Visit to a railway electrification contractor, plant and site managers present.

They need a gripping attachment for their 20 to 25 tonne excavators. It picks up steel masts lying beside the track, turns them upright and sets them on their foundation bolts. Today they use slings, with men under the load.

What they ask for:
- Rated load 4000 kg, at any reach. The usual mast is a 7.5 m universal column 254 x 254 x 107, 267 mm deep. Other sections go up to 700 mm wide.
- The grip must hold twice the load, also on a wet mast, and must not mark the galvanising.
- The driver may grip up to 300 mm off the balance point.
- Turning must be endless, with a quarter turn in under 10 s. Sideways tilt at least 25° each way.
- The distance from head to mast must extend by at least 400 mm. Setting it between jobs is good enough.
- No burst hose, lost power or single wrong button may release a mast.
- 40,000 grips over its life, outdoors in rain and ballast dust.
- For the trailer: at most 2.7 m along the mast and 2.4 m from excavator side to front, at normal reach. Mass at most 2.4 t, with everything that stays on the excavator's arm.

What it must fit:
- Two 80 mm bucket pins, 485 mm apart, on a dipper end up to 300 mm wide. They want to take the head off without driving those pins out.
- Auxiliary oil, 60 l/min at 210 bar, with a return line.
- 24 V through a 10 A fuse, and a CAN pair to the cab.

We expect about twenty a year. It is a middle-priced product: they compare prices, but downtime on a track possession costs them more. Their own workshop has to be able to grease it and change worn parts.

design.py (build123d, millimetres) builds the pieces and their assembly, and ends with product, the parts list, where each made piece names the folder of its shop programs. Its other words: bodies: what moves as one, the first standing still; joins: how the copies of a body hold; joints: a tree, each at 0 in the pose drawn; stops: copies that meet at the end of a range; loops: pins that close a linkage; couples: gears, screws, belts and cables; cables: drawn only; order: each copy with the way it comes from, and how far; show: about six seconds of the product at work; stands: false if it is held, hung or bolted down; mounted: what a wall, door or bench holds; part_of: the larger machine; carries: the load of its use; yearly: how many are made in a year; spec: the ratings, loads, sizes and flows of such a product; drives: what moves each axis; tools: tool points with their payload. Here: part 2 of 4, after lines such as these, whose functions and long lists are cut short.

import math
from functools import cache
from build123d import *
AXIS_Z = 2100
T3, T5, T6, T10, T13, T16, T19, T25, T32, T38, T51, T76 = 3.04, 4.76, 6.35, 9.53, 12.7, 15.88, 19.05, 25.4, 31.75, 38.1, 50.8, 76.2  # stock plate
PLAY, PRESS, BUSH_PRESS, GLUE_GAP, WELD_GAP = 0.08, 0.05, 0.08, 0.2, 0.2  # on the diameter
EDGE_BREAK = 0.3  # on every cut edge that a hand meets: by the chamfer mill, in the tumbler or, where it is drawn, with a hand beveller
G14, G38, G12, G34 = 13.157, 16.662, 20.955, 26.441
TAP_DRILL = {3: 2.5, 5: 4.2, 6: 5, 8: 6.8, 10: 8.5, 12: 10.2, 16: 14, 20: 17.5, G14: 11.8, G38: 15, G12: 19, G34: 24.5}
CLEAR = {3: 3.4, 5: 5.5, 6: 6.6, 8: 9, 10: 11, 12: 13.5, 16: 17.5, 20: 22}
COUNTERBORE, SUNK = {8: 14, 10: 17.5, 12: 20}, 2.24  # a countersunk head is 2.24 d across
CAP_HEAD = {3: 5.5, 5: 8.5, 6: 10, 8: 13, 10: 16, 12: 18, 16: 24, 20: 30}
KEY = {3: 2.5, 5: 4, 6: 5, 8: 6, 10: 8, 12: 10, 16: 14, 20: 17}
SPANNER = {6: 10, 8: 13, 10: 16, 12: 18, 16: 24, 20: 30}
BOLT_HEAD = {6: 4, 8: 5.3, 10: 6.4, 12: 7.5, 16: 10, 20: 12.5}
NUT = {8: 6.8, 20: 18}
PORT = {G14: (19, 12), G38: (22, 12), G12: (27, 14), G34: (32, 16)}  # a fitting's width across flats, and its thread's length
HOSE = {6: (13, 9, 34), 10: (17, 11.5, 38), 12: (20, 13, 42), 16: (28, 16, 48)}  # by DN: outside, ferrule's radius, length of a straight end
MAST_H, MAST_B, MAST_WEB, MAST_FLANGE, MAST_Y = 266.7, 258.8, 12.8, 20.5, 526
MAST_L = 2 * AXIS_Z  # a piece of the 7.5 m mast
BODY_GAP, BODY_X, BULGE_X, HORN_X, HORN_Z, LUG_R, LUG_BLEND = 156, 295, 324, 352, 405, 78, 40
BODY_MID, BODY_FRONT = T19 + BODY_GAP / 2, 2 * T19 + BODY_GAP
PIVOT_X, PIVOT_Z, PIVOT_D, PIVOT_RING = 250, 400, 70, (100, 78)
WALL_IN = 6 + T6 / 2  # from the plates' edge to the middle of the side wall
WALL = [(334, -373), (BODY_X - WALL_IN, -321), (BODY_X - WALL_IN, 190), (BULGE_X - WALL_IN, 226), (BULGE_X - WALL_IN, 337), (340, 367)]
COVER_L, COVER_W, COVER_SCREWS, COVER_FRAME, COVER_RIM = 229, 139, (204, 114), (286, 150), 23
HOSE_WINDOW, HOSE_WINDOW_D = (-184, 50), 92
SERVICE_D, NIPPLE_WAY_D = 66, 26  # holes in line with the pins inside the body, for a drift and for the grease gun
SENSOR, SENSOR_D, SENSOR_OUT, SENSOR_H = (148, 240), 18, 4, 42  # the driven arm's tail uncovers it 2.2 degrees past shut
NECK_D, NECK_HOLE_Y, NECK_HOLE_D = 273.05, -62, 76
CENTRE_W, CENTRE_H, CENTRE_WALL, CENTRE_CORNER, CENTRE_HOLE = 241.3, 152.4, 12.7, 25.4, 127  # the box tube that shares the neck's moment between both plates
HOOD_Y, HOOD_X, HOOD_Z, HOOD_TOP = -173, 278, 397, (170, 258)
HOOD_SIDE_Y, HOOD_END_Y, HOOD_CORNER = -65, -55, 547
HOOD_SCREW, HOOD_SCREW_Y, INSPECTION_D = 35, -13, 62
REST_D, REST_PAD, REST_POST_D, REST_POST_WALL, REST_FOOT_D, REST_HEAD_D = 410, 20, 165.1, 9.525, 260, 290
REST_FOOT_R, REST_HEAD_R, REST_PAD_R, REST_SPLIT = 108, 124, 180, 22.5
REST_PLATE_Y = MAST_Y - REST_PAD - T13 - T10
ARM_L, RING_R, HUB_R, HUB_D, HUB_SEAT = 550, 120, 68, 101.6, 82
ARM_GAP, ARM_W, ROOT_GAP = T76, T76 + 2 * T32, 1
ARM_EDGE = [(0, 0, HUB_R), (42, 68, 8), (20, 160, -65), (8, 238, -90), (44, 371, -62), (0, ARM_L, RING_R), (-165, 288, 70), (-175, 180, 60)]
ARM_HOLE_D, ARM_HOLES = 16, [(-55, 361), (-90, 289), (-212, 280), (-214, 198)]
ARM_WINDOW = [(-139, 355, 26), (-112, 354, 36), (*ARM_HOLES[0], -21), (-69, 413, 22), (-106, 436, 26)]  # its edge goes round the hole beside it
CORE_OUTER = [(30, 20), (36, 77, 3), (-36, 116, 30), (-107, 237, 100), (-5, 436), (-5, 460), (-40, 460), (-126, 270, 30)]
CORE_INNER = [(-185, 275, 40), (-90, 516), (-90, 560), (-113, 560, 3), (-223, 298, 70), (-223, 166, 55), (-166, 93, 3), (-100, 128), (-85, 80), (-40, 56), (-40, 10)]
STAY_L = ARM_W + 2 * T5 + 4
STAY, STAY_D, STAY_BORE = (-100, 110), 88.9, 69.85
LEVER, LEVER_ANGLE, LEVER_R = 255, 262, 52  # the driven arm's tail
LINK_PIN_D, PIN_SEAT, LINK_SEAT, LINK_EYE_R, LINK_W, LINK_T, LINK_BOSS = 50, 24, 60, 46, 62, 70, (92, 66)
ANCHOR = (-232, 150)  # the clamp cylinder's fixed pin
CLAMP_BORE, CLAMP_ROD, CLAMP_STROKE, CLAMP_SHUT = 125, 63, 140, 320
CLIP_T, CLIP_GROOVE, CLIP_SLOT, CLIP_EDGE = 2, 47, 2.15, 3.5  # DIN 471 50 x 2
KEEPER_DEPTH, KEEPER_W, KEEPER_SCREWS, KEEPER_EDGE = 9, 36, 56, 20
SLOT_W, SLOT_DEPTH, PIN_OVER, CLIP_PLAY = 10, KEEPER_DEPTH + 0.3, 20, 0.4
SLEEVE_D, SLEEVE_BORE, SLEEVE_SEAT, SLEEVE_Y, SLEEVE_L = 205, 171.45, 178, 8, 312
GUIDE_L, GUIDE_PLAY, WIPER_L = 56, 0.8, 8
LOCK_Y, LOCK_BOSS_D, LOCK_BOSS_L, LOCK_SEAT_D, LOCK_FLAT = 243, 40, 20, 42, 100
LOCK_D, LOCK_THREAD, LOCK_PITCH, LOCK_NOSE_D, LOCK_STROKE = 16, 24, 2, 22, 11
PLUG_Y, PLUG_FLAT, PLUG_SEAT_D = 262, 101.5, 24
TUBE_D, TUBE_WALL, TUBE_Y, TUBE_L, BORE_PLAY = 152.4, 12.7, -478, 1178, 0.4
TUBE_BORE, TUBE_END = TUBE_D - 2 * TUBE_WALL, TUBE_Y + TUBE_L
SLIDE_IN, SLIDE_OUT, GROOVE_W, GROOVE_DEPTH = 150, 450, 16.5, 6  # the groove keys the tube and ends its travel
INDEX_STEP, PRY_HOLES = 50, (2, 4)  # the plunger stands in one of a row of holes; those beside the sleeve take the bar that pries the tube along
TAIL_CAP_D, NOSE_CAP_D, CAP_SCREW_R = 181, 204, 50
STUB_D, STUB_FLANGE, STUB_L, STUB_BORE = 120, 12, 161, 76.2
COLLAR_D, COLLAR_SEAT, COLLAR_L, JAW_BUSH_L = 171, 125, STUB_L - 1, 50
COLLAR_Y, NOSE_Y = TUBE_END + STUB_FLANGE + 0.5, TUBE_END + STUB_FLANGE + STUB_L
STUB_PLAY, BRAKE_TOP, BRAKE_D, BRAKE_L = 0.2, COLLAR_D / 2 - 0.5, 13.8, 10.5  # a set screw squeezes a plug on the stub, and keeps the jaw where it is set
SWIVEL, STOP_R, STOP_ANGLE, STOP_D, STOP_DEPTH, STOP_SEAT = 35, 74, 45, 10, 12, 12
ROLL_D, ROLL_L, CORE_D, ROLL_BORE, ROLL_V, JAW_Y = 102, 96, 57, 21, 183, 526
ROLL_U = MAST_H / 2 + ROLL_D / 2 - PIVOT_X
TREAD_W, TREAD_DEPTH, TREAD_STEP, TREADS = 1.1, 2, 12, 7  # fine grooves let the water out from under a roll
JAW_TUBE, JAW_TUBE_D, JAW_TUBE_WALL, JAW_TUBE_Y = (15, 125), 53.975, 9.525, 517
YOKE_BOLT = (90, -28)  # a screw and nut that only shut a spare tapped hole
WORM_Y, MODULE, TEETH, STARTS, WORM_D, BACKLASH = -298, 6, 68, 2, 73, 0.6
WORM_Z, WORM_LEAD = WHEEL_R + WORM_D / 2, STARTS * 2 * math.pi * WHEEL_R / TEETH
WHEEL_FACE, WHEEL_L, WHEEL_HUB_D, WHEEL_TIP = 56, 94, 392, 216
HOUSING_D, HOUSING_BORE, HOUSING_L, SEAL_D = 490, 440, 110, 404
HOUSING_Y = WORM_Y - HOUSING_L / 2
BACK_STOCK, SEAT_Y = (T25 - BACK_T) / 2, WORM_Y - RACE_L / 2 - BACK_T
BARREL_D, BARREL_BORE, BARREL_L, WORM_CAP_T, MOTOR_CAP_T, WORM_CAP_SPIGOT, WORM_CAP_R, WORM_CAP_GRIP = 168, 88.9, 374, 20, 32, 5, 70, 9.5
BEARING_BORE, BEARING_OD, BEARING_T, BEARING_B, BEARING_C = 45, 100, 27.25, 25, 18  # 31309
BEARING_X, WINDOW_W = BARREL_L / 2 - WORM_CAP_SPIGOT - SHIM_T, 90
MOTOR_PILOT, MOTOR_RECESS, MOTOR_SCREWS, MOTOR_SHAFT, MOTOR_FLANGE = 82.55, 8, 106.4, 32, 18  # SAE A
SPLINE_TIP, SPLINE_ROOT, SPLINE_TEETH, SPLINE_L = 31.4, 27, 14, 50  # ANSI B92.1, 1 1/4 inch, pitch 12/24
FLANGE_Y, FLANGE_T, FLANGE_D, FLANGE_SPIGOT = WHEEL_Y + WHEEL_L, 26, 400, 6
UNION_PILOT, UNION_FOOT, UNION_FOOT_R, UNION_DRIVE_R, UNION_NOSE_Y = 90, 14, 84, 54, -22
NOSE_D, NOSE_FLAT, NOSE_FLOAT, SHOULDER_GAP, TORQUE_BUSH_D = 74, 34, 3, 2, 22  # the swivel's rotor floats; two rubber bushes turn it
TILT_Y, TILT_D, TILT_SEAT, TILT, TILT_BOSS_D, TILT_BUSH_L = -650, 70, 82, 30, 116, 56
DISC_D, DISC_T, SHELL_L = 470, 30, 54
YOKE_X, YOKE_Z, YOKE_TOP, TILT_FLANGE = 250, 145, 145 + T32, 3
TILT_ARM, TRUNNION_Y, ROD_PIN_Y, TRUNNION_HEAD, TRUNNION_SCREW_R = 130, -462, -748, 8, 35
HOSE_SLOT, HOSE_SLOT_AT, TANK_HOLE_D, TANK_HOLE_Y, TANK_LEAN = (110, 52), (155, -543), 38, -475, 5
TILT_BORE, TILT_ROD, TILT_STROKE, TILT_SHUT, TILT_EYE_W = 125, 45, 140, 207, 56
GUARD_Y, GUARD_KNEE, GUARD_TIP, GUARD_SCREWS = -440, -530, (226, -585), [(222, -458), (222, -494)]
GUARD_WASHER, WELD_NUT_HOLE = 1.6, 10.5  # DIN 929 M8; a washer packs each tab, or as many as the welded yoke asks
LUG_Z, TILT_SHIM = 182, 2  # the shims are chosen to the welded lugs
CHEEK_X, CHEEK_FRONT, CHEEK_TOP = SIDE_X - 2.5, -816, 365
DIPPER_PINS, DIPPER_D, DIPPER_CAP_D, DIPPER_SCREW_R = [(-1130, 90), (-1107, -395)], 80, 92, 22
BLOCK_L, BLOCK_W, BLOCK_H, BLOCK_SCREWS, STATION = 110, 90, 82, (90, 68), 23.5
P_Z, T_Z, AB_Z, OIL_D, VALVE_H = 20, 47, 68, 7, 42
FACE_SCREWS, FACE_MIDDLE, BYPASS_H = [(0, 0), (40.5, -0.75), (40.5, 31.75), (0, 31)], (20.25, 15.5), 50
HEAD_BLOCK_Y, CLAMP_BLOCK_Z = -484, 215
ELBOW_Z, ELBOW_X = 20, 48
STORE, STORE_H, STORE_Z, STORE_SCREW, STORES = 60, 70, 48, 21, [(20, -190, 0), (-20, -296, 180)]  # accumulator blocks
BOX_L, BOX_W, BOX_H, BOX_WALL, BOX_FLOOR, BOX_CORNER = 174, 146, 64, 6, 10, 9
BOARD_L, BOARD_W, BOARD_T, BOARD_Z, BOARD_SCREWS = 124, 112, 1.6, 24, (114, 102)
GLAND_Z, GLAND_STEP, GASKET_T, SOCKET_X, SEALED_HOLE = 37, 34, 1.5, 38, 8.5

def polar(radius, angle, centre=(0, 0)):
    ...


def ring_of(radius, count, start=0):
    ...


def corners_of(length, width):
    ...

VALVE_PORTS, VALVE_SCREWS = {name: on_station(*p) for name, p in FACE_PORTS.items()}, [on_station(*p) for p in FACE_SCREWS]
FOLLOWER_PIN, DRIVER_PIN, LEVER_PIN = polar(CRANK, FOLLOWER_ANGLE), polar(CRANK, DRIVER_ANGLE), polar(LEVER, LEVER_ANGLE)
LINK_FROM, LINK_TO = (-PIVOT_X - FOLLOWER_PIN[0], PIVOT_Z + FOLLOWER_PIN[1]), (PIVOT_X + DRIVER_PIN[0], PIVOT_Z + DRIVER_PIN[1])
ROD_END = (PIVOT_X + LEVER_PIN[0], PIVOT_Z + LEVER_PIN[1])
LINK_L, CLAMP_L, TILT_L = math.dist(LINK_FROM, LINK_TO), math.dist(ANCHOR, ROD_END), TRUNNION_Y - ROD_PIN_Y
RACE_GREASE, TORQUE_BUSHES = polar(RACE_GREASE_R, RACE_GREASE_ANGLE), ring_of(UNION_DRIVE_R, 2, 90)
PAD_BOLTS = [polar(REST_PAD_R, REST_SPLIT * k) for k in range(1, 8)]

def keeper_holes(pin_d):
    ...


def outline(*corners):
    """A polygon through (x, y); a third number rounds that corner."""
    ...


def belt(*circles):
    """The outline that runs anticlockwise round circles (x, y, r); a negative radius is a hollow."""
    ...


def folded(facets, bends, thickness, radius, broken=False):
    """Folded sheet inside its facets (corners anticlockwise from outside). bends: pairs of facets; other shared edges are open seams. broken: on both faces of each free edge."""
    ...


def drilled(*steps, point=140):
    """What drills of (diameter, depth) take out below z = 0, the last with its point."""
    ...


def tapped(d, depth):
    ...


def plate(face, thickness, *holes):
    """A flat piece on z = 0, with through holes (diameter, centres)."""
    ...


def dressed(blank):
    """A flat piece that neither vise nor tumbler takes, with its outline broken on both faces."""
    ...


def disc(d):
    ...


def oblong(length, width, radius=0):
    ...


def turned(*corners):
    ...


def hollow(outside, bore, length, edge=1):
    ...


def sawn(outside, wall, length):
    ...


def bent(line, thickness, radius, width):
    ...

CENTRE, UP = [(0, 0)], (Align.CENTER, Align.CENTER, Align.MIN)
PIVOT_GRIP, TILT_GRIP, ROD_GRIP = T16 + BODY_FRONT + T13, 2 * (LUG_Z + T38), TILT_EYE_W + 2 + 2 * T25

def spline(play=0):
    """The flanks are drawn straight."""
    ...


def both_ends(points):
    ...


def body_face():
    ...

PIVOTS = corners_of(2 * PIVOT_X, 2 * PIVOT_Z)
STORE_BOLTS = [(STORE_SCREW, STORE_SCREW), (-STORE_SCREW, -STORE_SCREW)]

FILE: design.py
def make_rear_plate():
    tapped_m8 = [(x, CLAMP_BLOCK_Z + z) for x, z in corners_of(*BLOCK_SCREWS[::-1])] + [(x + u, z + v) for x, z, _ in STORES for u, v in STORE_BOLTS]
    return plate(body_face(), T19, (PIVOT_D, PIVOTS), (LINK_PIN_D, both_ends([ANCHOR])), (CENTRE_HOLE, CENTRE), (HOSE_WINDOW_D, both_ends([HOSE_WINDOW])), (8, tapped_m8),
                 (SERVICE_D, both_ends([ROD_END])), (SENSOR_D, both_ends([SENSOR])))


def make_front_plate():
    keepers = both_ends([(ANCHOR[0] + u, ANCHOR[1] - v) for u, v in keeper_holes(LINK_PIN_D)])
    return plate(body_face(), T19, (PIVOT_D, PIVOTS), (LINK_PIN_D, both_ends([ANCHOR])), (CENTRE_HOLE, CENTRE), (10, keepers), (16, ring_of(REST_FOOT_R, 6)),
                 (SERVICE_D, both_ends([ROD_END])), (NIPPLE_WAY_D, both_ends([LINK_TO])))


def make_centre_tube():
    """Its corners stand over the wall of the neck."""
    with BuildPart() as tube:
        with BuildSketch():
            RectangleRounded(CENTRE_W, CENTRE_H, CENTRE_CORNER)
            offset(amount=-CENTRE_WALL, mode=Mode.SUBTRACT)
        extrude(amount=BODY_GAP)
    return tube.part


def cover_window():
    return oblong(COVER_L - 2 * COVER_RIM, COVER_W - 2 * COVER_RIM, 15)


def make_side_wall(broken=True):
    with BuildPart() as wall:
        add(bent(WALL, T6, 8, BODY_GAP))
        with BuildSketch(Plane.YZ.offset(BODY_X)):
            add(cover_window())
            with Locations(*corners_of(*COVER_SCREWS)):
                Circle(3)
        extrude(amount=-20, mode=Mode.SUBTRACT)
        if broken:  # the rim of the window and both ends; the long edges are welded
            faces = wall.faces().filter_by(GeomType.PLANE)
            rims = [face.inner_wires().sort_by(SortBy.LENGTH)[-1] for face in faces if face.inner_wires()]
            ends = [face for face in faces if abs(face.area - T6 * BODY_GAP) < 0.1]
            chamfer([*(e for rim in rims for e in rim.edges()), *(e for end in ends for e in end.edges().sort_by(SortBy.LENGTH)[-2:])], EDGE_BREAK)
    return wall.part


def make_cover_frame():
    with BuildPart() as frame:
        add(plate(oblong(*COVER_FRAME, 6), T3, (CLEAR[6], corners_of(*COVER_SCREWS))))
        extrude(cover_window(), amount=T3, mode=Mode.SUBTRACT)
    return frame.part


def make_access_cover():
    return plate(oblong(COVER_L, COVER_W, 6), T3, (CLEAR[6], corners_of(*COVER_SCREWS)))


def make_horn_bar():
    return plate(oblong(T25, T25), BODY_GAP)


def make_rear_boss():
    """A teardrop that points down the body's side."""
    return plate(belt((0, 0, 66), (36, -118, 7)), T16, (PIVOT_D, CENTRE))


def make_pivot_ring():
    return plate(disc(PIVOT_RING[0]), T5, (PIVOT_RING[1], CENTRE))


def make_front_boss():
    return plate(disc(144), T13, (PIVOT_D, CENTRE), (10, keeper_holes(PIVOT_D)))


def make_hood_tab():
    return plate(oblong(2 * HOOD_SCREW + 30, -2 * HOOD_SCREW_Y), T13, (8, [(HOOD_SCREW, 0), (-HOOD_SCREW, 0)]))


def make_hood(broken=True):
    """The upper half; the lower is the same, turned about y."""
    (tx, tz), seam = HOOD_TOP, 0.3  # parted so that it can be folded, and comes off round the neck
    run = HOOD_X - tx, HOOD_Z - tz
    f = (HOOD_CORNER - tx - tz) / (run[0] / (HOOD_SIDE_Y - HOOD_Y) + run[1] / (HOOD_END_Y - HOOD_Y))
    peak = (tx + f * run[0] / (HOOD_SIDE_Y - HOOD_Y), HOOD_Y + f, tz + f * run[1] / (HOOD_END_Y - HOOD_Y))  # where both slopes meet the corner facet
    top, top0 = (tx, HOOD_Y, tz), (tx, HOOD_Y, seam)
    side, side0, side_foot, side_foot0 = ((HOOD_X, y, z) for y in (HOOD_SIDE_Y, 0) for z in (HOOD_CORNER - HOOD_X, seam))
    end, end_foot = ((HOOD_CORNER - HOOD_Z, y, HOOD_Z) for y in (HOOD_END_Y, 0))
    far = lambda points: [(-x, y, z) for x, y, z in points[::-1]]
    across = [[top0, top], [top, peak, end], [end, end_foot]]
    flank = [[top0, side0, side, peak, top], [side0, side_foot0, side_foot, side], [side, side_foot, end_foot, end, peak]]
    facets = [*(f + far(f) for f in across), *flank, *map(far, flank)]
    with BuildPart() as hood:
        add(folded(facets, [(0, 1), (1, 2), (0, 3), (3, 4), (4, 5), (0, 6), (6, 7), (7, 8)], T3, 3, broken))
        with Locations(Pos(0, HOOD_Y, 0) * Rot(90, 0, 0)):
            Hole(NECK_D / 2 + 12, T3)
        with Locations(Location(Plane((138, HOOD_Y + 60, tz + 60 * run[1] / (HOOD_END_Y - HOOD_Y)), z_dir=(0, -run[1], HOOD_END_Y - HOOD_Y))),
                       Location(Plane((-tx - 42 * run[0] / (HOOD_SIDE_Y - HOOD_Y), HOOD_Y + 42, 215), z_dir=(HOOD_Y - HOOD_SIDE_Y, -run[0], 0)))):
            Hole(INSPECTION_D / 2, T3 + 1)
        if broken:
            chamfer(hood.edges().filter_by(GeomType.CIRCLE).filter_by(lambda e: e.radius > INSPECTION_D / 4), EDGE_BREAK)
        with Locations(*HOOD_SCREWS):
            Hole(CLEAR[8] / 2, T3 + 1)
    return hood.part


HOOD_SCREWS = [Pos(s * HOOD_X, HOOD_SCREW_Y, HOOD_SCREW) * Rot(0, s * 90, 0) for s in (1, -1)] + [Pos(s * HOOD_SCREW, HOOD_SCREW_Y, HOOD_Z) for s in (1, -1)]
REST_POST_L = REST_PLATE_Y - T16 - BODY_FRONT - T19


def make_rest_foot():
    return plate(disc(REST_FOOT_D), T19, (120, CENTRE), (CLEAR[16], ring_of(REST_FOOT_R, 6)))


def make_rest_post():
    return sawn(REST_POST_D, REST_POST_WALL, REST_POST_L)


def make_rest_head():
    return plate(disc(REST_HEAD_D), T16, (120, CENTRE), (CLEAR[8], ring_of(REST_HEAD_R, 6, 30)))


def make_rest_plate():
    return plate(disc(REST_D), T10, (120, CENTRE), (8, ring_of(REST_HEAD_R, 6, 30)), (CLEAR[10], [polar(REST_PAD_R, REST_SPLIT * k) for k in range(16) if k % 8 != 1]))


def half_disc():
    with BuildSketch() as face:
        Circle(REST_D / 2)
        split(bisect_by=Plane.XZ.offset(-6), keep=Keep.BOTTOM)
        fillet(face.vertices(), 10)
    return face.sketch.face()


def make_pad_carrier():
    return plate(half_disc(), T13, (10, PAD_BOLTS))


def make_rest_pad():
    return plate(half_disc(), REST_PAD)


# ---------------------------------------------------------------- arms


def arm_plate(edge, window, *holes):
    with BuildPart() as piece:
        with BuildSketch():
            add(belt(*edge))
            add([belt(*ARM_WINDOW), outline(*window)], mode=Mode.SUBTRACT)
            for d, centres in (SLEEVE_D + WELD_GAP, [(0, ARM_L)]), (HUB_D + WELD_GAP, CENTRE), (ARM_HOLE_D, ARM_HOLES), *holes:
                with Locations(*centres):
                    Circle(d / 2, mode=Mode.SUBTRACT)
        extrude(amount=T32)
    return piece.part


def make_driven_arm_plate():
    edge = [*ARM_EDGE, (-400, -150, -292), (*LEVER_PIN, LEVER_R), (117, -225, -100)]
    window = [(-198, 282, 25), (-198, 190, 18), (-176, 166, 16), (-112, 208, 45), (-112, 282, 40)]
    return arm_plate(edge, window, (STAY_D + WELD_GAP, [STAY]), (LINK_PIN_D, [DRIVER_PIN, LEVER_PIN]))


def make_follower_arm_plate():
    window = [(-196, 258, 26), (-196, 192, 26), (-140, 120, 28), (-85, 152, 20), (-112, 200, 30), (-110, 258, 26)]
    return arm_plate(ARM_EDGE, window, (LINK_PIN_D, [FOLLOWER_PIN]))


def make_arm_doubler():
    return plate(outline((-172, 128, 6), (-130, 52, 10), (-72, 54, 10), (-32, 106, 10), (-78, 194, 6)), T5, (STAY_D + WELD_GAP, [STAY]))


def make_arm_stay():
    return sawn(STAY_D, (STAY_D - STAY_BORE) / 2, STAY_L)


def make_link_boss():
    return plate(disc(LINK_BOSS[0]), T5, (LINK_BOSS[1], CENTRE))


def arm_core(window_foot, seat_d, seat):
    """Both webs and the heel in one cut, closed round the lower window, so that no seam ends where the grip twists the arm."""
    with BuildPart() as core:
        with BuildSketch():
            add(outline(*CORE_OUTER, *window_foot, *CORE_INNER))
            for d, centre in (HUB_D, (0, 0)), (SLEEVE_D, (0, ARM_L)), (seat_d, seat):
                with Locations(centre):
                    Circle(d / 2 + ROOT_GAP, mode=Mode.SUBTRACT)
        extrude(amount=ARM_GAP)
    return core.part


def make_driven_arm_core():
    return arm_core([(-126, 212, 30), (-185, 173, 16)], STAY_D, STAY)


def make_follower_arm_core():
    return arm_core([(-126, 168, 25), (-185, 168, 25)], 2 * LINK_EYE_R + 3, FOLLOWER_PIN)


def make_arm_hub():
    return hollow(HUB_D, HUB_SEAT, ARM_W)


SLEEVE_PLUG = Pos(0, -PLUG_FLAT, PLUG_Y - SLEEVE_Y) * Rot(90, 0, 0)


def make_sleeve():
    seat = GUIDE_L + WIPER_L
    with BuildPart() as sleeve:
        add(turned((SLEEVE_SEAT / 2, 0, 1), (SLEEVE_D / 2, 0, 2), (SLEEVE_D / 2, SLEEVE_L, 3), (SLEEVE_SEAT / 2, SLEEVE_L, 1), (SLEEVE_SEAT / 2, SLEEVE_L - seat), (SLEEVE_BORE / 2, SLEEVE_L - seat),
                   (SLEEVE_BORE / 2, seat), (SLEEVE_SEAT / 2, seat)))
        with Locations(Pos(0, LOCK_FLAT, LOCK_Y - SLEEVE_Y) * Rot(-90, 0, 0)):
            Cylinder(LOCK_SEAT_D / 2, 10, align=(Align.CENTER, Align.CENTER, Align.MIN), mode=Mode.SUBTRACT)
            Hole(LOCK_NOSE_D / 2, 30)
        with Locations(SLEEVE_PLUG):  # the adhesive for the front guide bush goes in here
            Cylinder(PLUG_SEAT_D / 2, 10, align=UP, mode=Mode.SUBTRACT)
            Hole(G38 / 2, 30)
    return sleeve.part


def make_lock_boss():
    return turned((LOCK_THREAD / 2, 0), (LOCK_BOSS_D / 2, 0, 0.5), (LOCK_BOSS_D / 2, LOCK_BOSS_L, 1), (LOCK_THREAD / 2, LOCK_BOSS_L))


def make_guide_bush():
    return hollow(SLEEVE_SEAT - GLUE_GAP, TUBE_D + GUIDE_PLAY, GUIDE_L)


def link_face():
    """The flats on its eyes hold it for facing and boring."""
    waist = [(x, LINK_W / 2 + 60, -60) for x in (LINK_L - 90, 90)]
    with BuildSketch() as face:
        add(belt((0, 0, LINK_EYE_R), *((x, -y, r) for x, y, r in waist[::-1]), (LINK_L, 0, LINK_EYE_R), *waist))
        Rectangle(4 * LINK_L, 2 * LINK_EYE_R - 4, mode=Mode.INTERSECT)
    return face.sketch.face()


def make_link():
    return plate(link_face(), LINK_T, (LINK_SEAT, [(0, 0), (LINK_L, 0)]))


# ---------------------------------------------------------------- tubes and jaws


INDEX_HOLES = [(0, TUBE_D / 2, LOCK_Y - TUBE_Y - reach) for reach in range(-SLIDE_IN - PRY_HOLES[0] * INDEX_STEP, SLIDE_OUT + PRY_HOLES[1] * INDEX_STEP + 1, INDEX_STEP)]


def make_tube():
    with BuildPart() as tube:
        add(sawn(TUBE_D, TUBE_WALL, TUBE_L))
        with BuildSketch(Plane.XZ.offset(GROOVE_DEPTH - TUBE_D / 2)):
            with Locations((0, LOCK_Y - TUBE_Y + (SLIDE_IN - SLIDE_OUT) / 2)):
                SlotOverall(SLIDE_IN + SLIDE_OUT + GROOVE_W + 0.2, GROOVE_W + 0.2, rotation=90)
        extrude(amount=-10, mode=Mode.SUBTRACT)
        with Locations(*(Pos(p) * Rot(-90, 0, 0) for p in INDEX_HOLES)):
            Hole(GROOVE_W / 2, 2 * TUBE_WALL)
    return tube.part


def make_tail_plug():
    return plate(disc(TUBE_BORE - BORE_PLAY), T19, (40, CENTRE), (10, ring_of(CAP_SCREW_R, 4)))


def end_cap(d, thickness):
    with BuildPart() as cap:
        add(plate(disc(d), thickness))
        with Locations((0, 0, thickness)), Locations(*ring_of(CAP_SCREW_R, 4)):
            CounterSinkHole(CLEAR[10] / 2, SUNK * 10 / 2, counter_sink_angle=90)
    return cap.part


def make_tail_cap():
    return end_cap(TAIL_CAP_D, T10)


def make_nose_cap():
    with BuildPart() as cap:
        add(end_cap(NOSE_CAP_D, T19))
        with Locations(Pos(*polar(STOP_R, STOP_ANGLE)) * Rot(180, 0, 0)):  # blind, so that the stop pin can't work out
            add(drilled((STOP_D, STOP_SEAT + 1), point=118), mode=Mode.SUBTRACT)
    return cap.part


def make_jaw_stub():
    r, spigot, end = (STUB_D - STUB_PLAY) / 2, (TUBE_BORE - BORE_PLAY) / 2, STUB_FLANGE + STUB_L
    with BuildPart() as stub:
        add(turned((STUB_BORE / 2, -50), (spigot, -50, 2), (spigot, 0), (TUBE_D / 2, 0, 3), (TUBE_D / 2, STUB_FLANGE, 0.5), (r, STUB_FLANGE), (r, end, 2), (STUB_BORE / 2, end)))
        with Locations((0, 0, end)), Locations(*ring_of(CAP_SCREW_R, 4)):
            add(tapped(10, 20), mode=Mode.SUBTRACT)
    return stub.part


BRAKE = Pos(-BRAKE_TOP, 0, COLLAR_L / 2) * Rot(0, -90, 0)


def make_jaw_collar():
    land, seat = STUB_D / 2 + 0.25, COLLAR_SEAT / 2
    with BuildPart() as collar:
        add(turned((seat, 0, 1), (COLLAR_D / 2, 0, 1), (COLLAR_D / 2, COLLAR_L, 1), (seat, COLLAR_L, 1), (seat, COLLAR_L - JAW_BUSH_L - 1), (land, COLLAR_L - JAW_BUSH_L - 1, 1),
                   (land, JAW_BUSH_L + 1, 1), (seat, JAW_BUSH_L + 1)))
        with BuildSketch(Plane.XY.offset(COLLAR_L)):  # the stop pin's groove
            SlotArc(Edge.make_three_point_arc(*(polar(STOP_R, STOP_ANGLE + a) for a in (-SWIVEL, 0, SWIVEL))), STOP_D + 0.4)
        extrude(amount=-STOP_DEPTH, mode=Mode.SUBTRACT)
        with Locations(BRAKE * Pos(0, 0, 1)):
            Hole(8, 40)
    return collar.part


def make_brake_plug():  # at its free length; the screw squeezes it by an eighth
    return turned((0, 0), (BRAKE_D / 2, 0, 0.5), (BRAKE_D / 2, BRAKE_L, 0.5), (0, BRAKE_L))


JAW_TUBES = [JAW_TUBE, (JAW_TUBE[0], -JAW_TUBE[1])]
ROLLS = [(ROLL_U, ROLL_V), (ROLL_U, -ROLL_V)]


def make_jaw_yoke():
    edge = belt((0, 0, 106), (*JAW_TUBES[0], 40), (0, 0, 106), (*JAW_TUBES[1], 40))
    return dressed(plate(edge, T16, (COLLAR_D + WELD_GAP, CENTRE), (JAW_TUBE_D + WELD_GAP, JAW_TUBES), (8, [YOKE_BOLT])))


def make_jaw_tube():
    return sawn(JAW_TUBE_D, JAW_TUBE_WALL, COLLAR_Y + 2 + T16 - JAW_TUBE_Y)


def make_jaw_plate():
    r = TUBE_D / 2 + 0.4
    with BuildPart() as piece:
        with BuildSketch() as face:
            add(belt((*ROLLS[1], 33), (*JAW_TUBES[1], 38), (*JAW_TUBES[0], 38), (*ROLLS[0], 33)))
            with Locations((100, 0)):
                SlotCenterToCenter(200, 2 * r, mode=Mode.SUBTRACT)
            fillet([v for v in face.vertices() if v.X > 40 and abs(abs(v.Y) - r) < 0.01], 10)
            for d, centres in (JAW_TUBE_D + WELD_GAP, JAW_TUBES), (ROLL_BORE, ROLLS):
                with Locations(*centres):
                    Circle(d / 2, mode=Mode.SUBTRACT)
        extrude(amount=T13)
    return piece.part


def make_roll_core():
    return hollow(CORE_D - GLUE_GAP, ROLL_BORE, ROLL_L, 0.5)


TREAD_LEVELS = [ROLL_L / 2 + TREAD_STEP * (k - (TREADS - 1) / 2) for k in range(TREADS)]


def make_roll_tyre():
    with BuildPart() as tyre:
        with BuildSketch(Plane.XZ):
            add(outline((CORE_D / 2, 1), (ROLL_D / 2, 1, 8), (ROLL_D / 2, ROLL_L - 1, 8), (CORE_D / 2, ROLL_L - 1)))
            with Locations(*((ROLL_D / 2, z) for z in TREAD_LEVELS)):
                Rectangle(2 * TREAD_DEPTH, TREAD_W, mode=Mode.SUBTRACT)
        revolve(axis=Axis.Z)
    return tyre.part


# ---------------------------------------------------------------- valve gear and control box

STATIONS = [Rot(0, 0, a) * Pos(STATION, 0, BLOCK_H) for a in (0, 180)]
P_PORTS = [Rot(0, 0, a) * Pos(BLOCK_L / 2, 0, P_Z) * Rot(0, 90, 0) for a in (0, 180)]
T_PORTS = [Rot(0, 0, a) * Pos(0, BLOCK_W / 2, T_Z) * Rot(-90, 0, 0) for a in (0, 180)]
P_WAY, T_WAY = ((G12, 17), (TAP_DRILL[G12], 22), (12, BLOCK_L / 2 + 1)), ((G34, 19), (TAP_DRILL[G34], BLOCK_W / 2 + 1))  # diameter and depth of each step
WORK_WAY, VALVE_DEPTHS = ((G38, 14.5), (TAP_DRILL[G38], 18.5), (OIL_D + 1, BLOCK_W / 2 - 7)), {"P": BLOCK_H - P_Z, "T": BLOCK_H - T_Z, "A": BLOCK_H - AB_Z, "B": BLOCK_H - AB_Z}
WORK_PORTS = [Pos(x * STATION, y * BLOCK_W / 2, AB_Z) * Rot(-90 * y, 0, 0) for x in (1, -1) for y in (1, -1)]


def make_manifold():
    """Two valve stations on one pressure gallery (G1/2) and one tank gallery (G3/4); work ports G3/8."""
    with BuildPart() as block:
        Box(BLOCK_L, BLOCK_W, BLOCK_H, align=(Align.CENTER, Align.CENTER, Align.MIN))
        for ports, steps in (P_PORTS, P_WAY), (T_PORTS, T_WAY), (WORK_PORTS, WORK_WAY):
            with Locations(*ports):
                add(drilled(*steps), mode=Mode.SUBTRACT)
        for name, depth in VALVE_DEPTHS.items():
            with Locations(*STATIONS), Locations(VALVE_PORTS[name]):
                add(drilled((OIL_D, depth)), mode=Mode.SUBTRACT)
        with Locations(*STATIONS), Locations(*VALVE_SCREWS):
            add(tapped(5, 11), mode=Mode.SUBTRACT)
        with Locations((0, 0, BLOCK_H)), Locations(*corners_of(*BLOCK_SCREWS)):
            CounterBoreHole(CLEAR[8] / 2, COUNTERBORE[8] / 2, 17)
    return block.part


STORE_PORTS = [Pos(STORE / 2, 0, STORE_Z) * Rot(0, 90, 0), Pos(-STORE / 2, 0, STORE_Z) * Rot(0, -90, 0), Pos(0, 0, STORE_H)]
SMALL_PORT = (G14, 14.5), (TAP_DRILL[G14], 18.5)
STORE_WAYS = [P_WAY[:2], (*SMALL_PORT, (OIL_D + 1, STORE - 18)), (*SMALL_PORT, (OIL_D, STORE_H - STORE_Z))]


def make_accumulator_block():
    """G1/2 for the accumulator, G1/4 for the hose and for the pressure switch."""
    with BuildPart() as block:
        Box(STORE, STORE, STORE_H, align=(Align.CENTER, Align.CENTER, Align.MIN))
        for place, steps in zip(STORE_PORTS, STORE_WAYS):
            with Locations(place):
                add(drilled(*steps), mode=Mode.SUBTRACT)
        with Locations((0, 0, STORE_H)), Locations(*STORE_BOLTS):
            CounterBoreHole(CLEAR[8] / 2, COUNTERBORE[8] / 2, 15)
    return block.part


LID_SCREWS = corners_of(BOX_W - 2 * BOX_CORNER, BOX_L - 2 * BOX_CORNER)
GLANDS = [Pos(s * BOX_W / 2, k * GLAND_STEP, GLAND_Z) * Rot(0, s * 90, 0) for s in (1, -1) for k in (-1, 0, 1)]


def box_room():
    x, y, c = BOX_W / 2 - BOX_WALL, BOX_L / 2 - BOX_WALL, 2 * BOX_CORNER - BOX_WALL - 2
    quarter = [(x, y - c - 8, 9), (x - c - 8, y, 9)]
    return outline(*quarter, *((-a, b, r) for a, b, r in quarter[::-1]), *((-a, -b, r) for a, b, r in quarter), *((a, -b, r) for a, b, r in quarter[::-1]))


def make_control_box():
    with BuildPart() as box:
        extrude(oblong(BOX_W, BOX_L), amount=BOX_H)
        extrude(Pos(0, 0, BOX_FLOOR) * box_room(), amount=BOX_H, mode=Mode.SUBTRACT)
        with Locations((0, 0, BOX_H)), Locations(*LID_SCREWS):
            add(tapped(6, 12), mode=Mode.SUBTRACT)
        with Locations((0, 0, BOX_FLOOR)), Locations(*corners_of(*BLOCK_SCREWS[::-1])):  # shut by bonded seals
            Hole(SEALED_HOLE / 2, BOX_FLOOR)
        with Locations((0, 0, BOX_FLOOR)), Locations(*corners_of(*BOARD_SCREWS[::-1])):
            add(tapped(3, 6), mode=Mode.SUBTRACT)
        with Locations(*GLANDS):
            Hole(8, BOX_WALL + 1)  # M16 x 1.5
    return box.part


def make_box_lid():
    return plate(oblong(BOX_W, BOX_L, 3), T5, (CLEAR[6], LID_SCREWS))


def make_box_gasket():
    with BuildPart() as gasket:
        add(plate(oblong(BOX_W, BOX_L, 3), GASKET_T, (CLEAR[6], LID_SCREWS)))
        extrude(box_room(), amount=GASKET_T, mode=Mode.SUBTRACT)
    return gasket.part


def make_driver_board():
    return plate(oblong(BOARD_W, BOARD_L, 3), BOARD_T, (3.2, corners_of(*BOARD_SCREWS[::-1])))


# ---------------------------------------------------------------- bought parts


def socket_screw(profile, key, top, depth):
    with BuildPart() as screw:
        add(turned(*profile))
        with BuildSketch(Plane.XY.offset(top)):
            RegularPolygon(key / 2, 6, major_radius=False)
        extrude(amount=-depth, mode=Mode.SUBTRACT)
    return screw.part


@cache
def make_cap_screw(d, length):
    return socket_screw([(0, -length), (d / 2, -length, min(0.6, 0.12 * d)), (d / 2, 0), (CAP_HEAD[d] / 2, 0), (CAP_HEAD[d] / 2, d, 0.09 * d), (0, d)], KEY[d], d, 0.55 * d)


@cache
def make_sunk_screw(d, length):
    return socket_screw([(0, -length), (d / 2, -length, 0.1 * d), (d / 2, -0.62 * d), (SUNK * d / 2, 0), (0, 0)], KEY[d - 2], 0, 0.44 * d)


def hexagon(across, height):
    r, drop = across / 2, 0.062 * across
    with BuildPart() as head:
        with BuildSketch():
            RegularPolygon(r, 6, major_radius=False)
        extrude(amount=height)
        add(turned((0, 0), (r * 1.2, 0), (r * 1.2, height - drop * 1.4), (r * 0.98, height), (0, height)), mode=Mode.INTERSECT)
    return head.part


@cache
def make_bolt(d, length):
    with BuildPart() as bolt:
        add(hexagon(SPANNER[d], BOLT_HEAD[d]))
        add(turned((0, -length), (d / 2, -length, 0.6), (d / 2, 0), (0, 0)))
    return bolt.part


def make_nut(d):
    with BuildPart() as nut:
        add(hexagon(SPANNER[d], NUT[d]))
        Hole(d / 2)
    return nut.part


def make_weld_nut():
    with BuildPart() as nut:
        add(hexagon(14, 6.5))
        Cylinder(WELD_NUT_HOLE / 2 - 0.05, 0.9, align=(Align.CENTER, Align.CENTER, Align.MAX))
        Hole(4)
    return nut.part


def make_ring(bore, outside, thickness):
    return plate(disc(outside), thickness, (bore, CENTRE))


def make_dowel(d, length):
    return turned((0, 0), (d / 2, 0, d / 10), (d / 2, length, d / 10), (0, length))


def make_circlip():
    inner = CLIP_GROOVE / 2
    with BuildPart() as ring:
        with BuildSketch():
            with Locations((0, 1)):
                Circle(inner + 4.1)
            with Locations((0, -inner - 2.2)):
                RectangleRounded(16.3, 8, 1)
            Circle(inner, mode=Mode.SUBTRACT)
            Rectangle(6.3, 40, align=(Align.CENTER, Align.MAX), mode=Mode.SUBTRACT)
            with Locations((5.6, -27.2), (-5.6, -27.2)):
                Circle(1.25, mode=Mode.SUBTRACT)
        extrude(amount=CLIP_T)
    return ring.part


def make_grease_nipple():
    with BuildPart() as nipple:
        add(turned((1.25, -5.5), (5, -5.5, 0.6), (5, 0), (3, 0), (3, 3), (2.45, 4.4), (2.45, 5.8), (3.25, 6.8), (3.25, 7.9), (1.6, 10.5), (1, 10.5), (1, 10), (0, 10), (0, 3), (1.25, 3)))
        add(plate(outline(*ring_of(5.5 / math.cos(math.pi / 6), 6, 30)), 3, (2.5, CENTRE)))
        with Locations((0, 0, 9.6)):
            Sphere(0.9)
    return nipple.part


def make_set_screw(d, length):
    return socket_screw([(0, -length), (d / 2, -length, 0.6), (d / 2, 0), (0, 0)], d / 2, 0, 0.39 * length)


def make_wiper():
    r, seat = TUBE_D / 2 - 0.8, SLEEVE_SEAT / 2 + 0.2
    return turned((seat, 0), (seat, WIPER_L), (r + 5, WIPER_L), (r, WIPER_L + 3), (r, WIPER_L), (r + 4, 0))


def make_slew_seal():
    r, seat = WHEEL_HUB_D / 2, SEAL_D / 2 + 0.4
    return turned((seat, 0), (seat, 6), (r + 2, 6), (r - 0.9, 4), (r - 0.9, 3), (r + 2, 0))


def make_jaw_bush():  # at its fitted size; free, it is wider and presses into its seat
    return hollow(COLLAR_SEAT, STUB_D, JAW_BUSH_L, 0.6)


def make_bearing_cup():
    return turned((37.55, 0), (BEARING_OD / 2, 0, 1.5), (BEARING_OD / 2, BEARING_C), (47.45, BEARING_C))


def make_bearing_cone():
    """The inner ring with its rollers and cage, as one."""
    front = BEARING_T - BEARING_B
    return turned((BEARING_BORE / 2, front), (30, front), (30, 3), (39.15, 3), (47.4, BEARING_C), (44, 24), (35, 24), (35, BEARING_T), (BEARING_BORE / 2, BEARING_T, 1.2))


def cylinder_rod(bore, rod, piston, length, eye_r, eye_w):
    """Piston (from, to) and rod along x, with the eye at length."""
    with BuildPart() as piece:
        with Locations(Pos(piston[0], 0, 0) * Rot(0, 90, 0)):
            Cylinder(bore / 2 - 0.05, piston[1] - piston[0], align=UP)
            Cylinder(rod / 2, length - piston[0] - 28, align=UP)
        with Locations((length, 0, 0)):
            Cylinder(eye_r, eye_w)
            Hole(LINK_PIN_D / 2)
    return piece.part


def barrel_body(outside, bore, rod, start, floor, gland, end):
    return Rot(0, 90, 0) * turned((0, start), (outside / 2, start, 3), (outside / 2, end, 10), (rod / 2 + 0.05, end), (rod / 2 + 0.05, gland), (bore / 2, gland), (bore / 2, floor), (0, floor))


def port_hole(d):
    return drilled((d, PORT[d][1] + 1))


PORT_TOP, PORT_ALONG, PORT_LEVELS = 122, 78, (80, 108)  # the cap side's gallery and the rod side's run through the block one above the other

TILT_PORTS = [[Pos(PORT_ALONG, s * 25, z) * Rot(0, 0, 90 * s) * Rot(0, 90, 0) for z in PORT_LEVELS] for s in (-1, 1)]
CLAMP_PORTS = [(Pos(30, -96, 23), G38), (Pos(58, -96, 23), G38), (Pos(44, -120, 23), G14)]


def make_tilt_barrel():
    """Along x from its trunnion sockets, with the counterbalance valve block on top."""
    body, wall = barrel_body(TILT_BORE + 15, TILT_BORE, TILT_ROD, -62, -46, 124, 152), TILT_BORE / 2 + 1
    with BuildPart() as barrel:
        add(body)
        with Locations(*(Rot(a, 0, 0) * Pos(0, 0, wall) for a in (0, 180))):
            Cylinder(38, YOKE_Z - 1 - wall, align=UP)
        with Locations((0, 0, YOKE_Z - 1), (0, 0, 1 - YOKE_Z)):
            Hole(LINK_PIN_D / 2, 50)
        with Locations((93, 0, wall)):
            Box(58, 50, PORT_TOP - wall, align=UP)
        with Locations(*TILT_PORTS[0], *TILT_PORTS[1]):
            add(port_hole(G38), mode=Mode.SUBTRACT)
    return barrel.part


def make_tilt_rod():
    out = TILT_L - TILT_SHUT
    return cylinder_rod(TILT_BORE, TILT_ROD, (out - 46, out - 16), TILT_L, 42, TILT_EYE_W)


def make_clamp_barrel():
    """Along x from its eye, with the pilot check block below."""
    body = barrel_body(139.7, CLAMP_BORE, CLAMP_ROD, 28, 43, 83 + CLAMP_STROKE, 264)
    with BuildPart() as barrel:
        add(body)
        extrude(outline((40, 45), (-45, 45, 44.9), (-45, -45, 44.9), (40, -45)), amount=BODY_GAP / 2 - 1, both=True)
        Hole(LINK_PIN_D / 2)
        with Locations((50, -100, 0)):
            Box(72, 68, 46)
        for place, d in CLAMP_PORTS:
            with Locations(place):
                add(port_hole(d), mode=Mode.SUBTRACT)
    return barrel.part


def make_clamp_rod():
    out = CLAMP_L - CLAMP_SHUT
    return cylinder_rod(CLAMP_BORE, CLAMP_ROD, (out + 43, out + 83), CLAMP_L, 48, ARM_GAP - 3)


MOTOR_PORTS = [Pos(x, -84, -190) * Rot(90, 0, 0) for x in (16, -16)]


def make_motor():
    """Orbital motor behind its disc brake; the shaft points to +z from the flange at z = 0."""
    with BuildPart() as motor:
        r = MOTOR_PILOT / 2 - PLAY / 2
        add(turned((16.1, 6), (r, 6, 1), (r, 0), (41, 0), (41, -70), (63, -70, 5), (63, -140, 5), (52, -140), (52, -304, 6), (0, -304), (0, -200), (16.1, -200),
                   (16.1, -60.1), (25.1, -60.1), (25.1, -39.9), (16.1, -39.9)))
        ears = ring_of(MOTOR_SCREWS / 2, 2, 90)
        with Locations((0, 0, -MOTOR_FLANGE)):
            add(plate(belt((0, 0, 48), (*ears[0], 15), (0, 0, 48), (*ears[1], 15)), MOTOR_FLANGE, (CLEAR[12], ears), (32.2, CENTRE)))
        with Locations((0, -62, -190)):  # counterbalance and brake release valve
            Box(70, 44, 80)
        with Locations(*MOTOR_PORTS):
            add(port_hole(G38), mode=Mode.SUBTRACT)
    return motor.part


def make_motor_shaft():
    with BuildPart() as shaft:
        r = MOTOR_SHAFT / 2 - 0.02
        add(turned((0, -199.9), (r, -199.9), (r, -60), (25, -60), (25, -40), (r, -40), (r, 6), (SPLINE_ROOT / 2 - 1, 7), (SPLINE_ROOT / 2 - 1, MOTOR_RECESS + 2), (0, MOTOR_RECESS + 2)))
        extrude(Pos(0, 0, MOTOR_RECESS + 2) * spline(), amount=SPLINE_L)
    return shaft.part


UNION_SHOULDER, UNION_NOSE = FLANGE_Y - SHOULDER_GAP - SEAT_Y, UNION_NOSE_Y - SEAT_Y
SPINDLE_PORTS = [Pos(x, y, -DISC_T) * Rot(180, 0, 0) * Rot(0, 0, a) for x, y, a in ((0, -24, 90), (21, 12, 65))]  # pressure and tank
SPINDLE_LEAD = Pos(-21, 12, -DISC_T) * Rot(180, 0, 0)
NOSE_PORTS = [Pos(NOSE_FLAT, 0, NECK_HOLE_Y - SEAT_Y + z) * Rot(0, 90, 0) for z in (17, -17)]  # they look out through one of the neck's holes
NOSE_LEADS = [Pos(-NOSE_FLAT, y, NECK_HOLE_Y - SEAT_Y + z) * Rot(0, -90, 0) for y in (-6, 6) for z in (-18, -6, 6, 18)]


def make_union_spindle():
    r = (UNION_PILOT - PLAY) / 2
    with BuildPart() as spindle:
        add(turned((0, -DISC_T), (r, -DISC_T, 2), (r, 0), (98, 0), (98, UNION_FOOT, 1), (35, UNION_FOOT), (35, 100), (0, 100)))
        with Locations(*ring_of(UNION_FOOT_R, 4, 45)):
            Hole(CLEAR[10] / 2)
        with Locations(*SPINDLE_PORTS):
            add(port_hole(G12), mode=Mode.SUBTRACT)
    return spindle.part


def make_union_rotor():
    r = NOSE_D / 2
    with BuildPart() as rotor:
        add(turned((35.05, UNION_FOOT + 1), (68, UNION_FOOT + 1, 2), (68, UNION_SHOULDER, 2), (r, UNION_SHOULDER), (r, UNION_NOSE, 3), (0, UNION_NOSE), (0, 101), (35.05, 101)))
        with Locations(*((s * (NOSE_FLAT + 5), 0, NECK_HOLE_Y - SEAT_Y) for s in (1, -1))):
            Box(10, NOSE_D, 70, mode=Mode.SUBTRACT)
        with Locations((0, 0, UNION_SHOULDER)), Locations(*TORQUE_BUSHES):
            Hole(5, 20)
        with Locations(*NOSE_PORTS):
            add(port_hole(G12), mode=Mode.SUBTRACT)
    return rotor.part


def make_torque_bush():
    """Rubber bonded between two sleeves; the screw clamps the longer, inner one."""
    r = (TORQUE_BUSH_D + PRESS) / 2
    return turned((5.2, -SHOULDER_GAP), (7.5, -SHOULDER_GAP), (7.5, 0), (r, 0, 0.5), (r, FLANGE_T, 0.5), (7.5, FLANGE_T), (7.5, FLANGE_T + 1), (5.2, FLANGE_T + 1))


LOCK_R, LOCK_COLLAR = LOCK_FLAT + LOCK_BOSS_L, 4


def make_lock_body():
    """From the face that seats on the boss; its nose carries the pin close to the tube."""
    tip, nose, bore, room = TUBE_D / 2 + 1.5 - LOCK_R, LOCK_NOSE_D / 2 - 0.1, LOCK_D / 2 + 0.03, LOCK_STROKE + LOCK_COLLAR
    with BuildPart() as body:
        add(turned((0, tip), (nose, tip, 1), (nose, -17), (LOCK_THREAD / 2, -16), (LOCK_THREAD / 2, 0), (0, 0)))
        add(hexagon(30, 8))
        add(turned((0, tip), (bore, tip), (bore, -room), (9.5, -room), (9.5, 0), (bore, 0), (bore, 8), (0, 8)), mode=Mode.SUBTRACT)
    return body.part


def make_lock_pin():
    """Its taper finds the hole; pulled right out, it still runs in the groove."""
    tip, r = TUBE_D / 2 - GROOVE_DEPTH + 0.5 - LOCK_STROKE - LOCK_R, LOCK_D / 2
    with BuildPart() as pin:
        add(turned((0, tip), (r - 3, tip), (r, tip + 4), (r, -LOCK_STROKE - LOCK_COLLAR), (9.4, -LOCK_STROKE - LOCK_COLLAR), (9.4, -LOCK_STROKE), (r, -LOCK_STROKE), (r, 19, 1), (0, 19)))
        with Locations(Pos(0, 0, 13) * Rot(90, 0, 0)):
            Cylinder(4, 56)
    return pin.part


COIL_Y, PLUG_Z = 72, 78


def make_valve():
    with BuildPart() as valve:
        Box(46, 68, VALVE_H, align=UP)
        with Locations(Pos(0, 0, 23.5) * Rot(90, 0, 0)):
            Cylinder(10, 205)
        with Locations((0, COIL_Y - 10, 23.5), (0, 10 - COIL_Y, 23.5)), Locations(Rot(90, 0, 0)):
            Cylinder(22, 54)
        with Locations((0, COIL_Y - 10, 40), (0, 10 - COIL_Y, 40)):  # EN 175301-803 plugs
            Box(28, 28, PLUG_Z - 40, align=UP)
        with Locations(*VALVE_SCREWS):
            Hole(2.65)
        with Locations(*VALVE_PORTS.values()):
            Hole(OIL_D / 2, 12)
    return valve.part


BYPASS_LEAD = Pos(14, -COIL_Y - 34, BYPASS_H / 2) * Rot(0, 90, 0)


def make_bypass_valve():
    """A sandwich plate under a valve, with one coil."""
    with BuildPart() as valve:
        Box(46, 68, BYPASS_H, align=UP)
        with Locations(Pos(0, -34, BYPASS_H / 2) * Rot(90, 0, 0)):
            add(turned((0, 0), (13, 0), (13, 6), (19, 6), (19, 58), (0, 58)))
        with Locations((0, -COIL_Y - 34, BYPASS_H / 2)):  # EN 175301-803 plug
            Box(28, 28, 28)
        for d, centres in (5.3, VALVE_SCREWS), (OIL_D, VALVE_PORTS.values()):
            with Locations(*centres):
                Hole(d / 2)
    return valve.part


def clear_bore(d, dn):
    return min(dn + 1, round(0.55 * d))


@cache
def make_fitting(d, dn):
    """A straight adapter with its hose's swivel nut and ferrule."""
    (across, thread), (_, r, height) = PORT[d], HOSE[dn]
    with BuildPart() as fitting:
        add(turned((0, -thread), (d / 2, -thread, 1), (d / 2, 0), (r - 3, 0), (r - 3, 16), (r, 16), (r, height, 1), (0, height)))
        add(hexagon(across, 14))
        Hole(clear_bore(d, dn) / 2)
    return fitting.part


@cache
def make_elbow(d, dn):
    (across, thread), r, bore, body = PORT[d], HOSE[dn][1], clear_bore(d, dn) / 2, 12
    with BuildPart() as elbow:
        add(turned((0, -thread), (d / 2, -thread, 1), (d / 2, 0), (body, 0), (body, ELBOW_Z + 13, 4), (0, ELBOW_Z + 13)))
        add(hexagon(across, 6))
        with Locations(Pos(0, 0, ELBOW_Z) * Rot(0, 90, 0)):
            add(turned((0, 0), (10, 0), (10, 20), (r, 20), (r, ELBOW_X, 1), (0, ELBOW_X)))
            Cylinder(bore, ELBOW_X, align=UP, mode=Mode.SUBTRACT)
        Hole(bore + 0.5, ELBOW_Z + bore + 1)
    return elbow.part


def make_hexagon_plug():
    across, thread = PORT[G38][0], 10
    with BuildPart() as plug:
        add(turned((0, -thread), (G38 / 2, -thread, 1), (G38 / 2, 0), (across / 2, 0), (across / 2, 3), (0, 3)))
        add(hexagon(17, 9))
    return plug.part


def make_plug(d):
    across, thread = PORT[d]
    return socket_screw([(0, -thread), (d / 2, -thread, 1), (d / 2, 0), (across / 2, 0), (across / 2, 4, 0.5), (0, 4)], 10 if d > G38 else 8, 4, 7.5)


def make_accumulator():
    with BuildPart() as vessel:
        with BuildSketch(Plane.XZ):
            add(outline((0, -14), (G12 / 2, -14), (G12 / 2, 0), (12, 0), (12, 18), (40, 18, 27), (40, 112, 30), (9, 112), (9, 124), (0, 124)))
        revolve(axis=Axis.Z)
        add(hexagon(30, 14))
    return vessel.part


SWITCH_H = 52


def make_pressure_switch():
    with BuildPart() as switch:
        add(turned((0, -12), (G14 / 2, -12, 1), (G14 / 2, 0), (11, 0), (11, 38, 2), (7, 38), (7, SWITCH_H), (0, SWITCH_H)))
        add(hexagon(24, 12))
    return switch.part


def make_travel_sensor():
    """From the face that its lock nut bears on; it looks toward -z."""
    r, tip = SENSOR_D / 2, -T19 - SENSOR_OUT
    with BuildPart() as sensor:
        add(turned((0, tip), (r, tip, 0.5), (r, 22), (7, 22), (7, SENSOR_H), (0, SENSOR_H)))
        add(hexagon(24, 4))
    return sensor.part


def make_gland():
    with BuildPart() as gland:
        add(turned((4.5, -8), (8, -8), (8, 0), (7.6, 0.5), (7.6, 5.5), (10.6, 5.5), (10.6, 25, 3), (4.5, 25)))
        add(plate(outline(*ring_of(10.95, 6)), 3.5, (9, CENTRE)))
    return gland.part


def make_standoff():
    with BuildPart() as standoff:
        add(hexagon(5.5, BOARD_Z - BOX_FLOOR))
        Cylinder(1.5, 5, align=(Align.CENTER, Align.CENTER, Align.MAX))
        with Locations((0, 0, BOARD_Z - BOX_FLOOR)):
            Hole(1.5, 8)
    return standoff.part


def make_hose_union(length=190):
    """Two hose ferrules, each crimped over its tail, and the swivel nuts between them; the one in the supply line holds a strainer."""
    with BuildPart() as union:
        add(turned((6, 0), (8, 0), (8, 50), (14, 50), (14, 0), (19, 0, 2), (19, 55, 2), (16, 55), (16, length - 55), (19, length - 55, 2), (19, length, 2), (6, length)))
        with Locations(*((0, 0, z) for z in (62, 86, 110))):
            add(plate(outline(*ring_of(20.8, 6)), 18, (12, CENTRE)))
    return union.part


def make_supply_plug():
    with BuildPart() as plug:
        add(turned((4, 0), (7, 0, 1), (7, 16), (12, 22), (12, 48), (15, 48, 1), (15, 66, 1), (11, 66), (11, 56), (4, 56)))
        with Locations((10, 0, 56)):  # its key
            Box(3, 3, 10, align=UP)
    return plug.part


def make_mast():
    x, y, web = MAST_H / 2, MAST_B / 2, MAST_WEB / 2
    half = [(x, -y), (x, y), (x - MAST_FLANGE, y), (x - MAST_FLANGE, web, 12.7), (MAST_FLANGE - x, web, 12.7), (MAST_FLANGE - x, y)]
    return plate(outline(*half, *((-c[0], -c[1], *c[2:]) for c in half)), MAST_L)


# ---------------------------------------------------------------- places

HEAD, FLIP, SAME = Pos(0, 0, AXIS_Z), Rot(180, 0, 0), Location()
HALVES = [HEAD, HEAD * Rot(0, 180, 0)]  # the lower half is the upper one, turned about the rotation axis


def fore(y, on=HEAD):
    """Its z points to the mast."""
    return on * Pos(0, y, 0) * Rot(-90, 0, 0)


def aft(y, on=HEAD):
    """Its z points to the excavator."""
    return on * Pos(0, y, 0) * Rot(90, 0, 0)


def across(x, on=HEAD):
    return on * Pos(x, 0, 0) * Location(Plane.YZ)


def each(places, *steps):
    return [place * step for place in places for step in steps]


def up(*heights):
    return [Pos(0, 0, z) for z in heights]


def spots(centres, z=0, turn=SAME):
    return [Pos(x, y, z) * turn for x, y in centres]


def both_faces(z):
    return Pos(0, 0, z), FLIP * Pos(0, 0, z)


def heading(start, end):
    return Pos(*start) * Rot(0, 0, math.degrees(math.atan2(end[1] - start[1], end[0] - start[0])))


def at(places, piece):
    return [place * piece for place in places]


DIPPERS = each([across(0)], *spots(DIPPER_PINS))
DIPPER_ENDS = each(DIPPERS, Pos(0, 0, CHEEK_X), Rot(0, 180, 0) * Pos(0, 0, CHEEK_X))
HINGE = HEAD * Pos(0, TILT_Y, 0) * Rot(0, 0, 180)
TILT_PIN_TOP = HINGE * Pos(0, 0, TILT_GRIP / 2 + PIN_OVER)
ROD_PINS = [HEAD * Pos(s * TILT_ARM, ROD_PIN_Y, 0) for s in (1, -1)]
TILT_CYLINDERS = [HEAD * Pos(s * TILT_ARM, TRUNNION_Y, 0) * Rot(0, 0, -90) for s in (1, -1)]
TRUNNIONS = each(HALVES, *spots([(TILT_ARM, TRUNNION_Y), (-TILT_ARM, TRUNNION_Y)], YOKE_TOP))
WORM = HEAD * Pos(0, WORM_Y, WORM_Z) * Rot(0, 90, 0)
WORM_ENDS, WORM_BEARINGS = each([WORM], *both_faces(BARREL_L / 2)), each(each([WORM], *both_faces(BEARING_X)), FLIP)
MOTOR = WORM * Pos(0, 0, -BARREL_L / 2 - MOTOR_CAP_T)
SEAT, SEAL_FACE, FLANGE_FACE = fore(SEAT_Y), fore(HOUSING_Y + HOUSING_L), fore(FLANGE_Y + FLANGE_T)
GUARD_SEATS = each(HALVES, *spots([(s * x, y) for s in (1, -1) for x, y in GUARD_SCREWS]))
ROD_PIN_PLACES = each(ROD_PINS, Rot(0, 0, 90))

# Arms in the order upper driven, upper follower, lower driven, lower follower
SIDES = [(half, s) for half in HALVES for s in (1, -1)]
ARMS = [half * Pos(s * PIVOT_X, BODY_MID, PIVOT_Z) * Rot(0, 0, 90 - 90 * s) * Rot(90, 0, 0) for half, s in SIDES]
HUBS = [fore(0, half * Pos(s * PIVOT_X, 0, PIVOT_Z)) for half, s in SIDES]
AXLES = each(HUBS, Pos(0, -ARM_L, 0))
LOCKS, SLEEVE_PLUGS = each(AXLES, Pos(0, LOCK_FLAT, LOCK_Y) * Rot(-90, 0, 0)), each(AXLES, Pos(0, 0, SLEEVE_Y) * SLEEVE_PLUG)
JAWS = [axle * Rot(0, 0, 90 - 90 * s) for axle, (_, s) in zip(AXLES, SIDES)]
BRAKES = each(JAWS, Pos(0, 0, COLLAR_Y) * BRAKE)
DRIVEN, FOLLOWERS, ARM_PLATES = ARMS[::2], ARMS[1::2], up(-ARM_W / 2, ARM_GAP / 2)
LINKS = [aft(BODY_MID, half) * heading(LINK_FROM, LINK_TO) for half in HALVES]
CLAMP_CYLINDERS = [aft(BODY_MID, half) * heading(ANCHOR, ROD_END) for half in HALVES]
LINK_PINS = [place for a, b in zip(DRIVEN, FOLLOWERS) for place in (a * Pos(*DRIVER_PIN), a * Pos(*LEVER_PIN), b * Pos(*FOLLOWER_PIN))]
ANCHORS = [fore(0, half * Pos(ANCHOR[0], 0, ANCHOR[1])) for half in HALVES]
KEEPERS = [*each(HUBS, Pos(0, PIVOT_D / 2 - KEEPER_DEPTH, BODY_FRONT + T13)), *each(ANCHORS, Pos(0, LINK_PIN_D / 2 - KEEPER_DEPTH, BODY_FRONT)), HINGE * Pos(0, TILT_D / 2 - KEEPER_DEPTH, LUG_Z + T38)]
COVERS = each(HALVES, Pos(BODY_X - WALL_IN + T6 / 2, BODY_MID, 0) * Rot(0, 90, 0))
REST_HALVES = each([fore(REST_PLATE_Y)], Rot(0, 0, REST_SPLIT), Rot(0, 0, REST_SPLIT + 180))
ROLL_BOLTS = each(JAWS, *spots(ROLLS, JAW_Y))
ROLL_PLACES = each(ROLL_BOLTS, *up(T13, 2 * T13 + ROLL_L))

BLOCKS = [HEAD * Pos(0, HEAD_BLOCK_Y, YOKE_TOP) * Rot(0, 0, 90), aft(0) * Pos(0, CLAMP_BLOCK_Z) * Rot(0, 0, 90)]
BYPASS = BLOCKS[0] * STATIONS[1]
VALVES = [place * Pos(0, 0, BYPASS_H * (k == 1)) for k, place in enumerate(each(BLOCKS, *STATIONS))]  # slew, tilt, upper clamp, lower clamp
STORE_BLOCKS, SENSORS = [aft(0) * Pos(x, z) * Rot(0, 0, a) for x, z, a in STORES], [aft(0, half) * Pos(*SENSOR) for half in HALVES]
WORK_FITTINGS = [*each(BLOCKS[:1], *WORK_PORTS[2:]), *each(BLOCKS[1:], *WORK_PORTS), *(place * p for place, side in zip(TILT_CYLINDERS, TILT_PORTS) for p in side),
                 *each(CLAMP_CYLINDERS, CLAMP_PORTS[0][0], CLAMP_PORTS[1][0])]
TILT_ELBOWS, CYLINDER_PLUGS = ([place * side[k] * Rot(0, 0, 180) for place, side in zip(TILT_CYLINDERS, TILT_PORTS[::-1])] for k in (0, 1))
SLEW_FITTINGS = [*each(BLOCKS[:1], *WORK_PORTS[:2]), *each([MOTOR], *MOTOR_PORTS)]
STORE_FITTINGS = [*each(STORE_BLOCKS, STORE_PORTS[1]), *each(CLAMP_CYLINDERS, CLAMP_PORTS[2][0])]
SWIVEL_FITTINGS = each([SEAT], *NOSE_PORTS)
SWIVEL_ELBOWS = [BLOCKS[0] * P_PORTS[0], BLOCKS[1] * P_PORTS[0] * Rot(0, 0, -90), *each([SEAT], *SPINDLE_PORTS)]
PRESSURE_ELBOW, TANK_ELBOW = BLOCKS[0] * P_PORTS[1] * Rot(0, 0, 180), BLOCKS[0] * T_PORTS[1] * Rot(0, 0, 90 + TANK_LEAN)
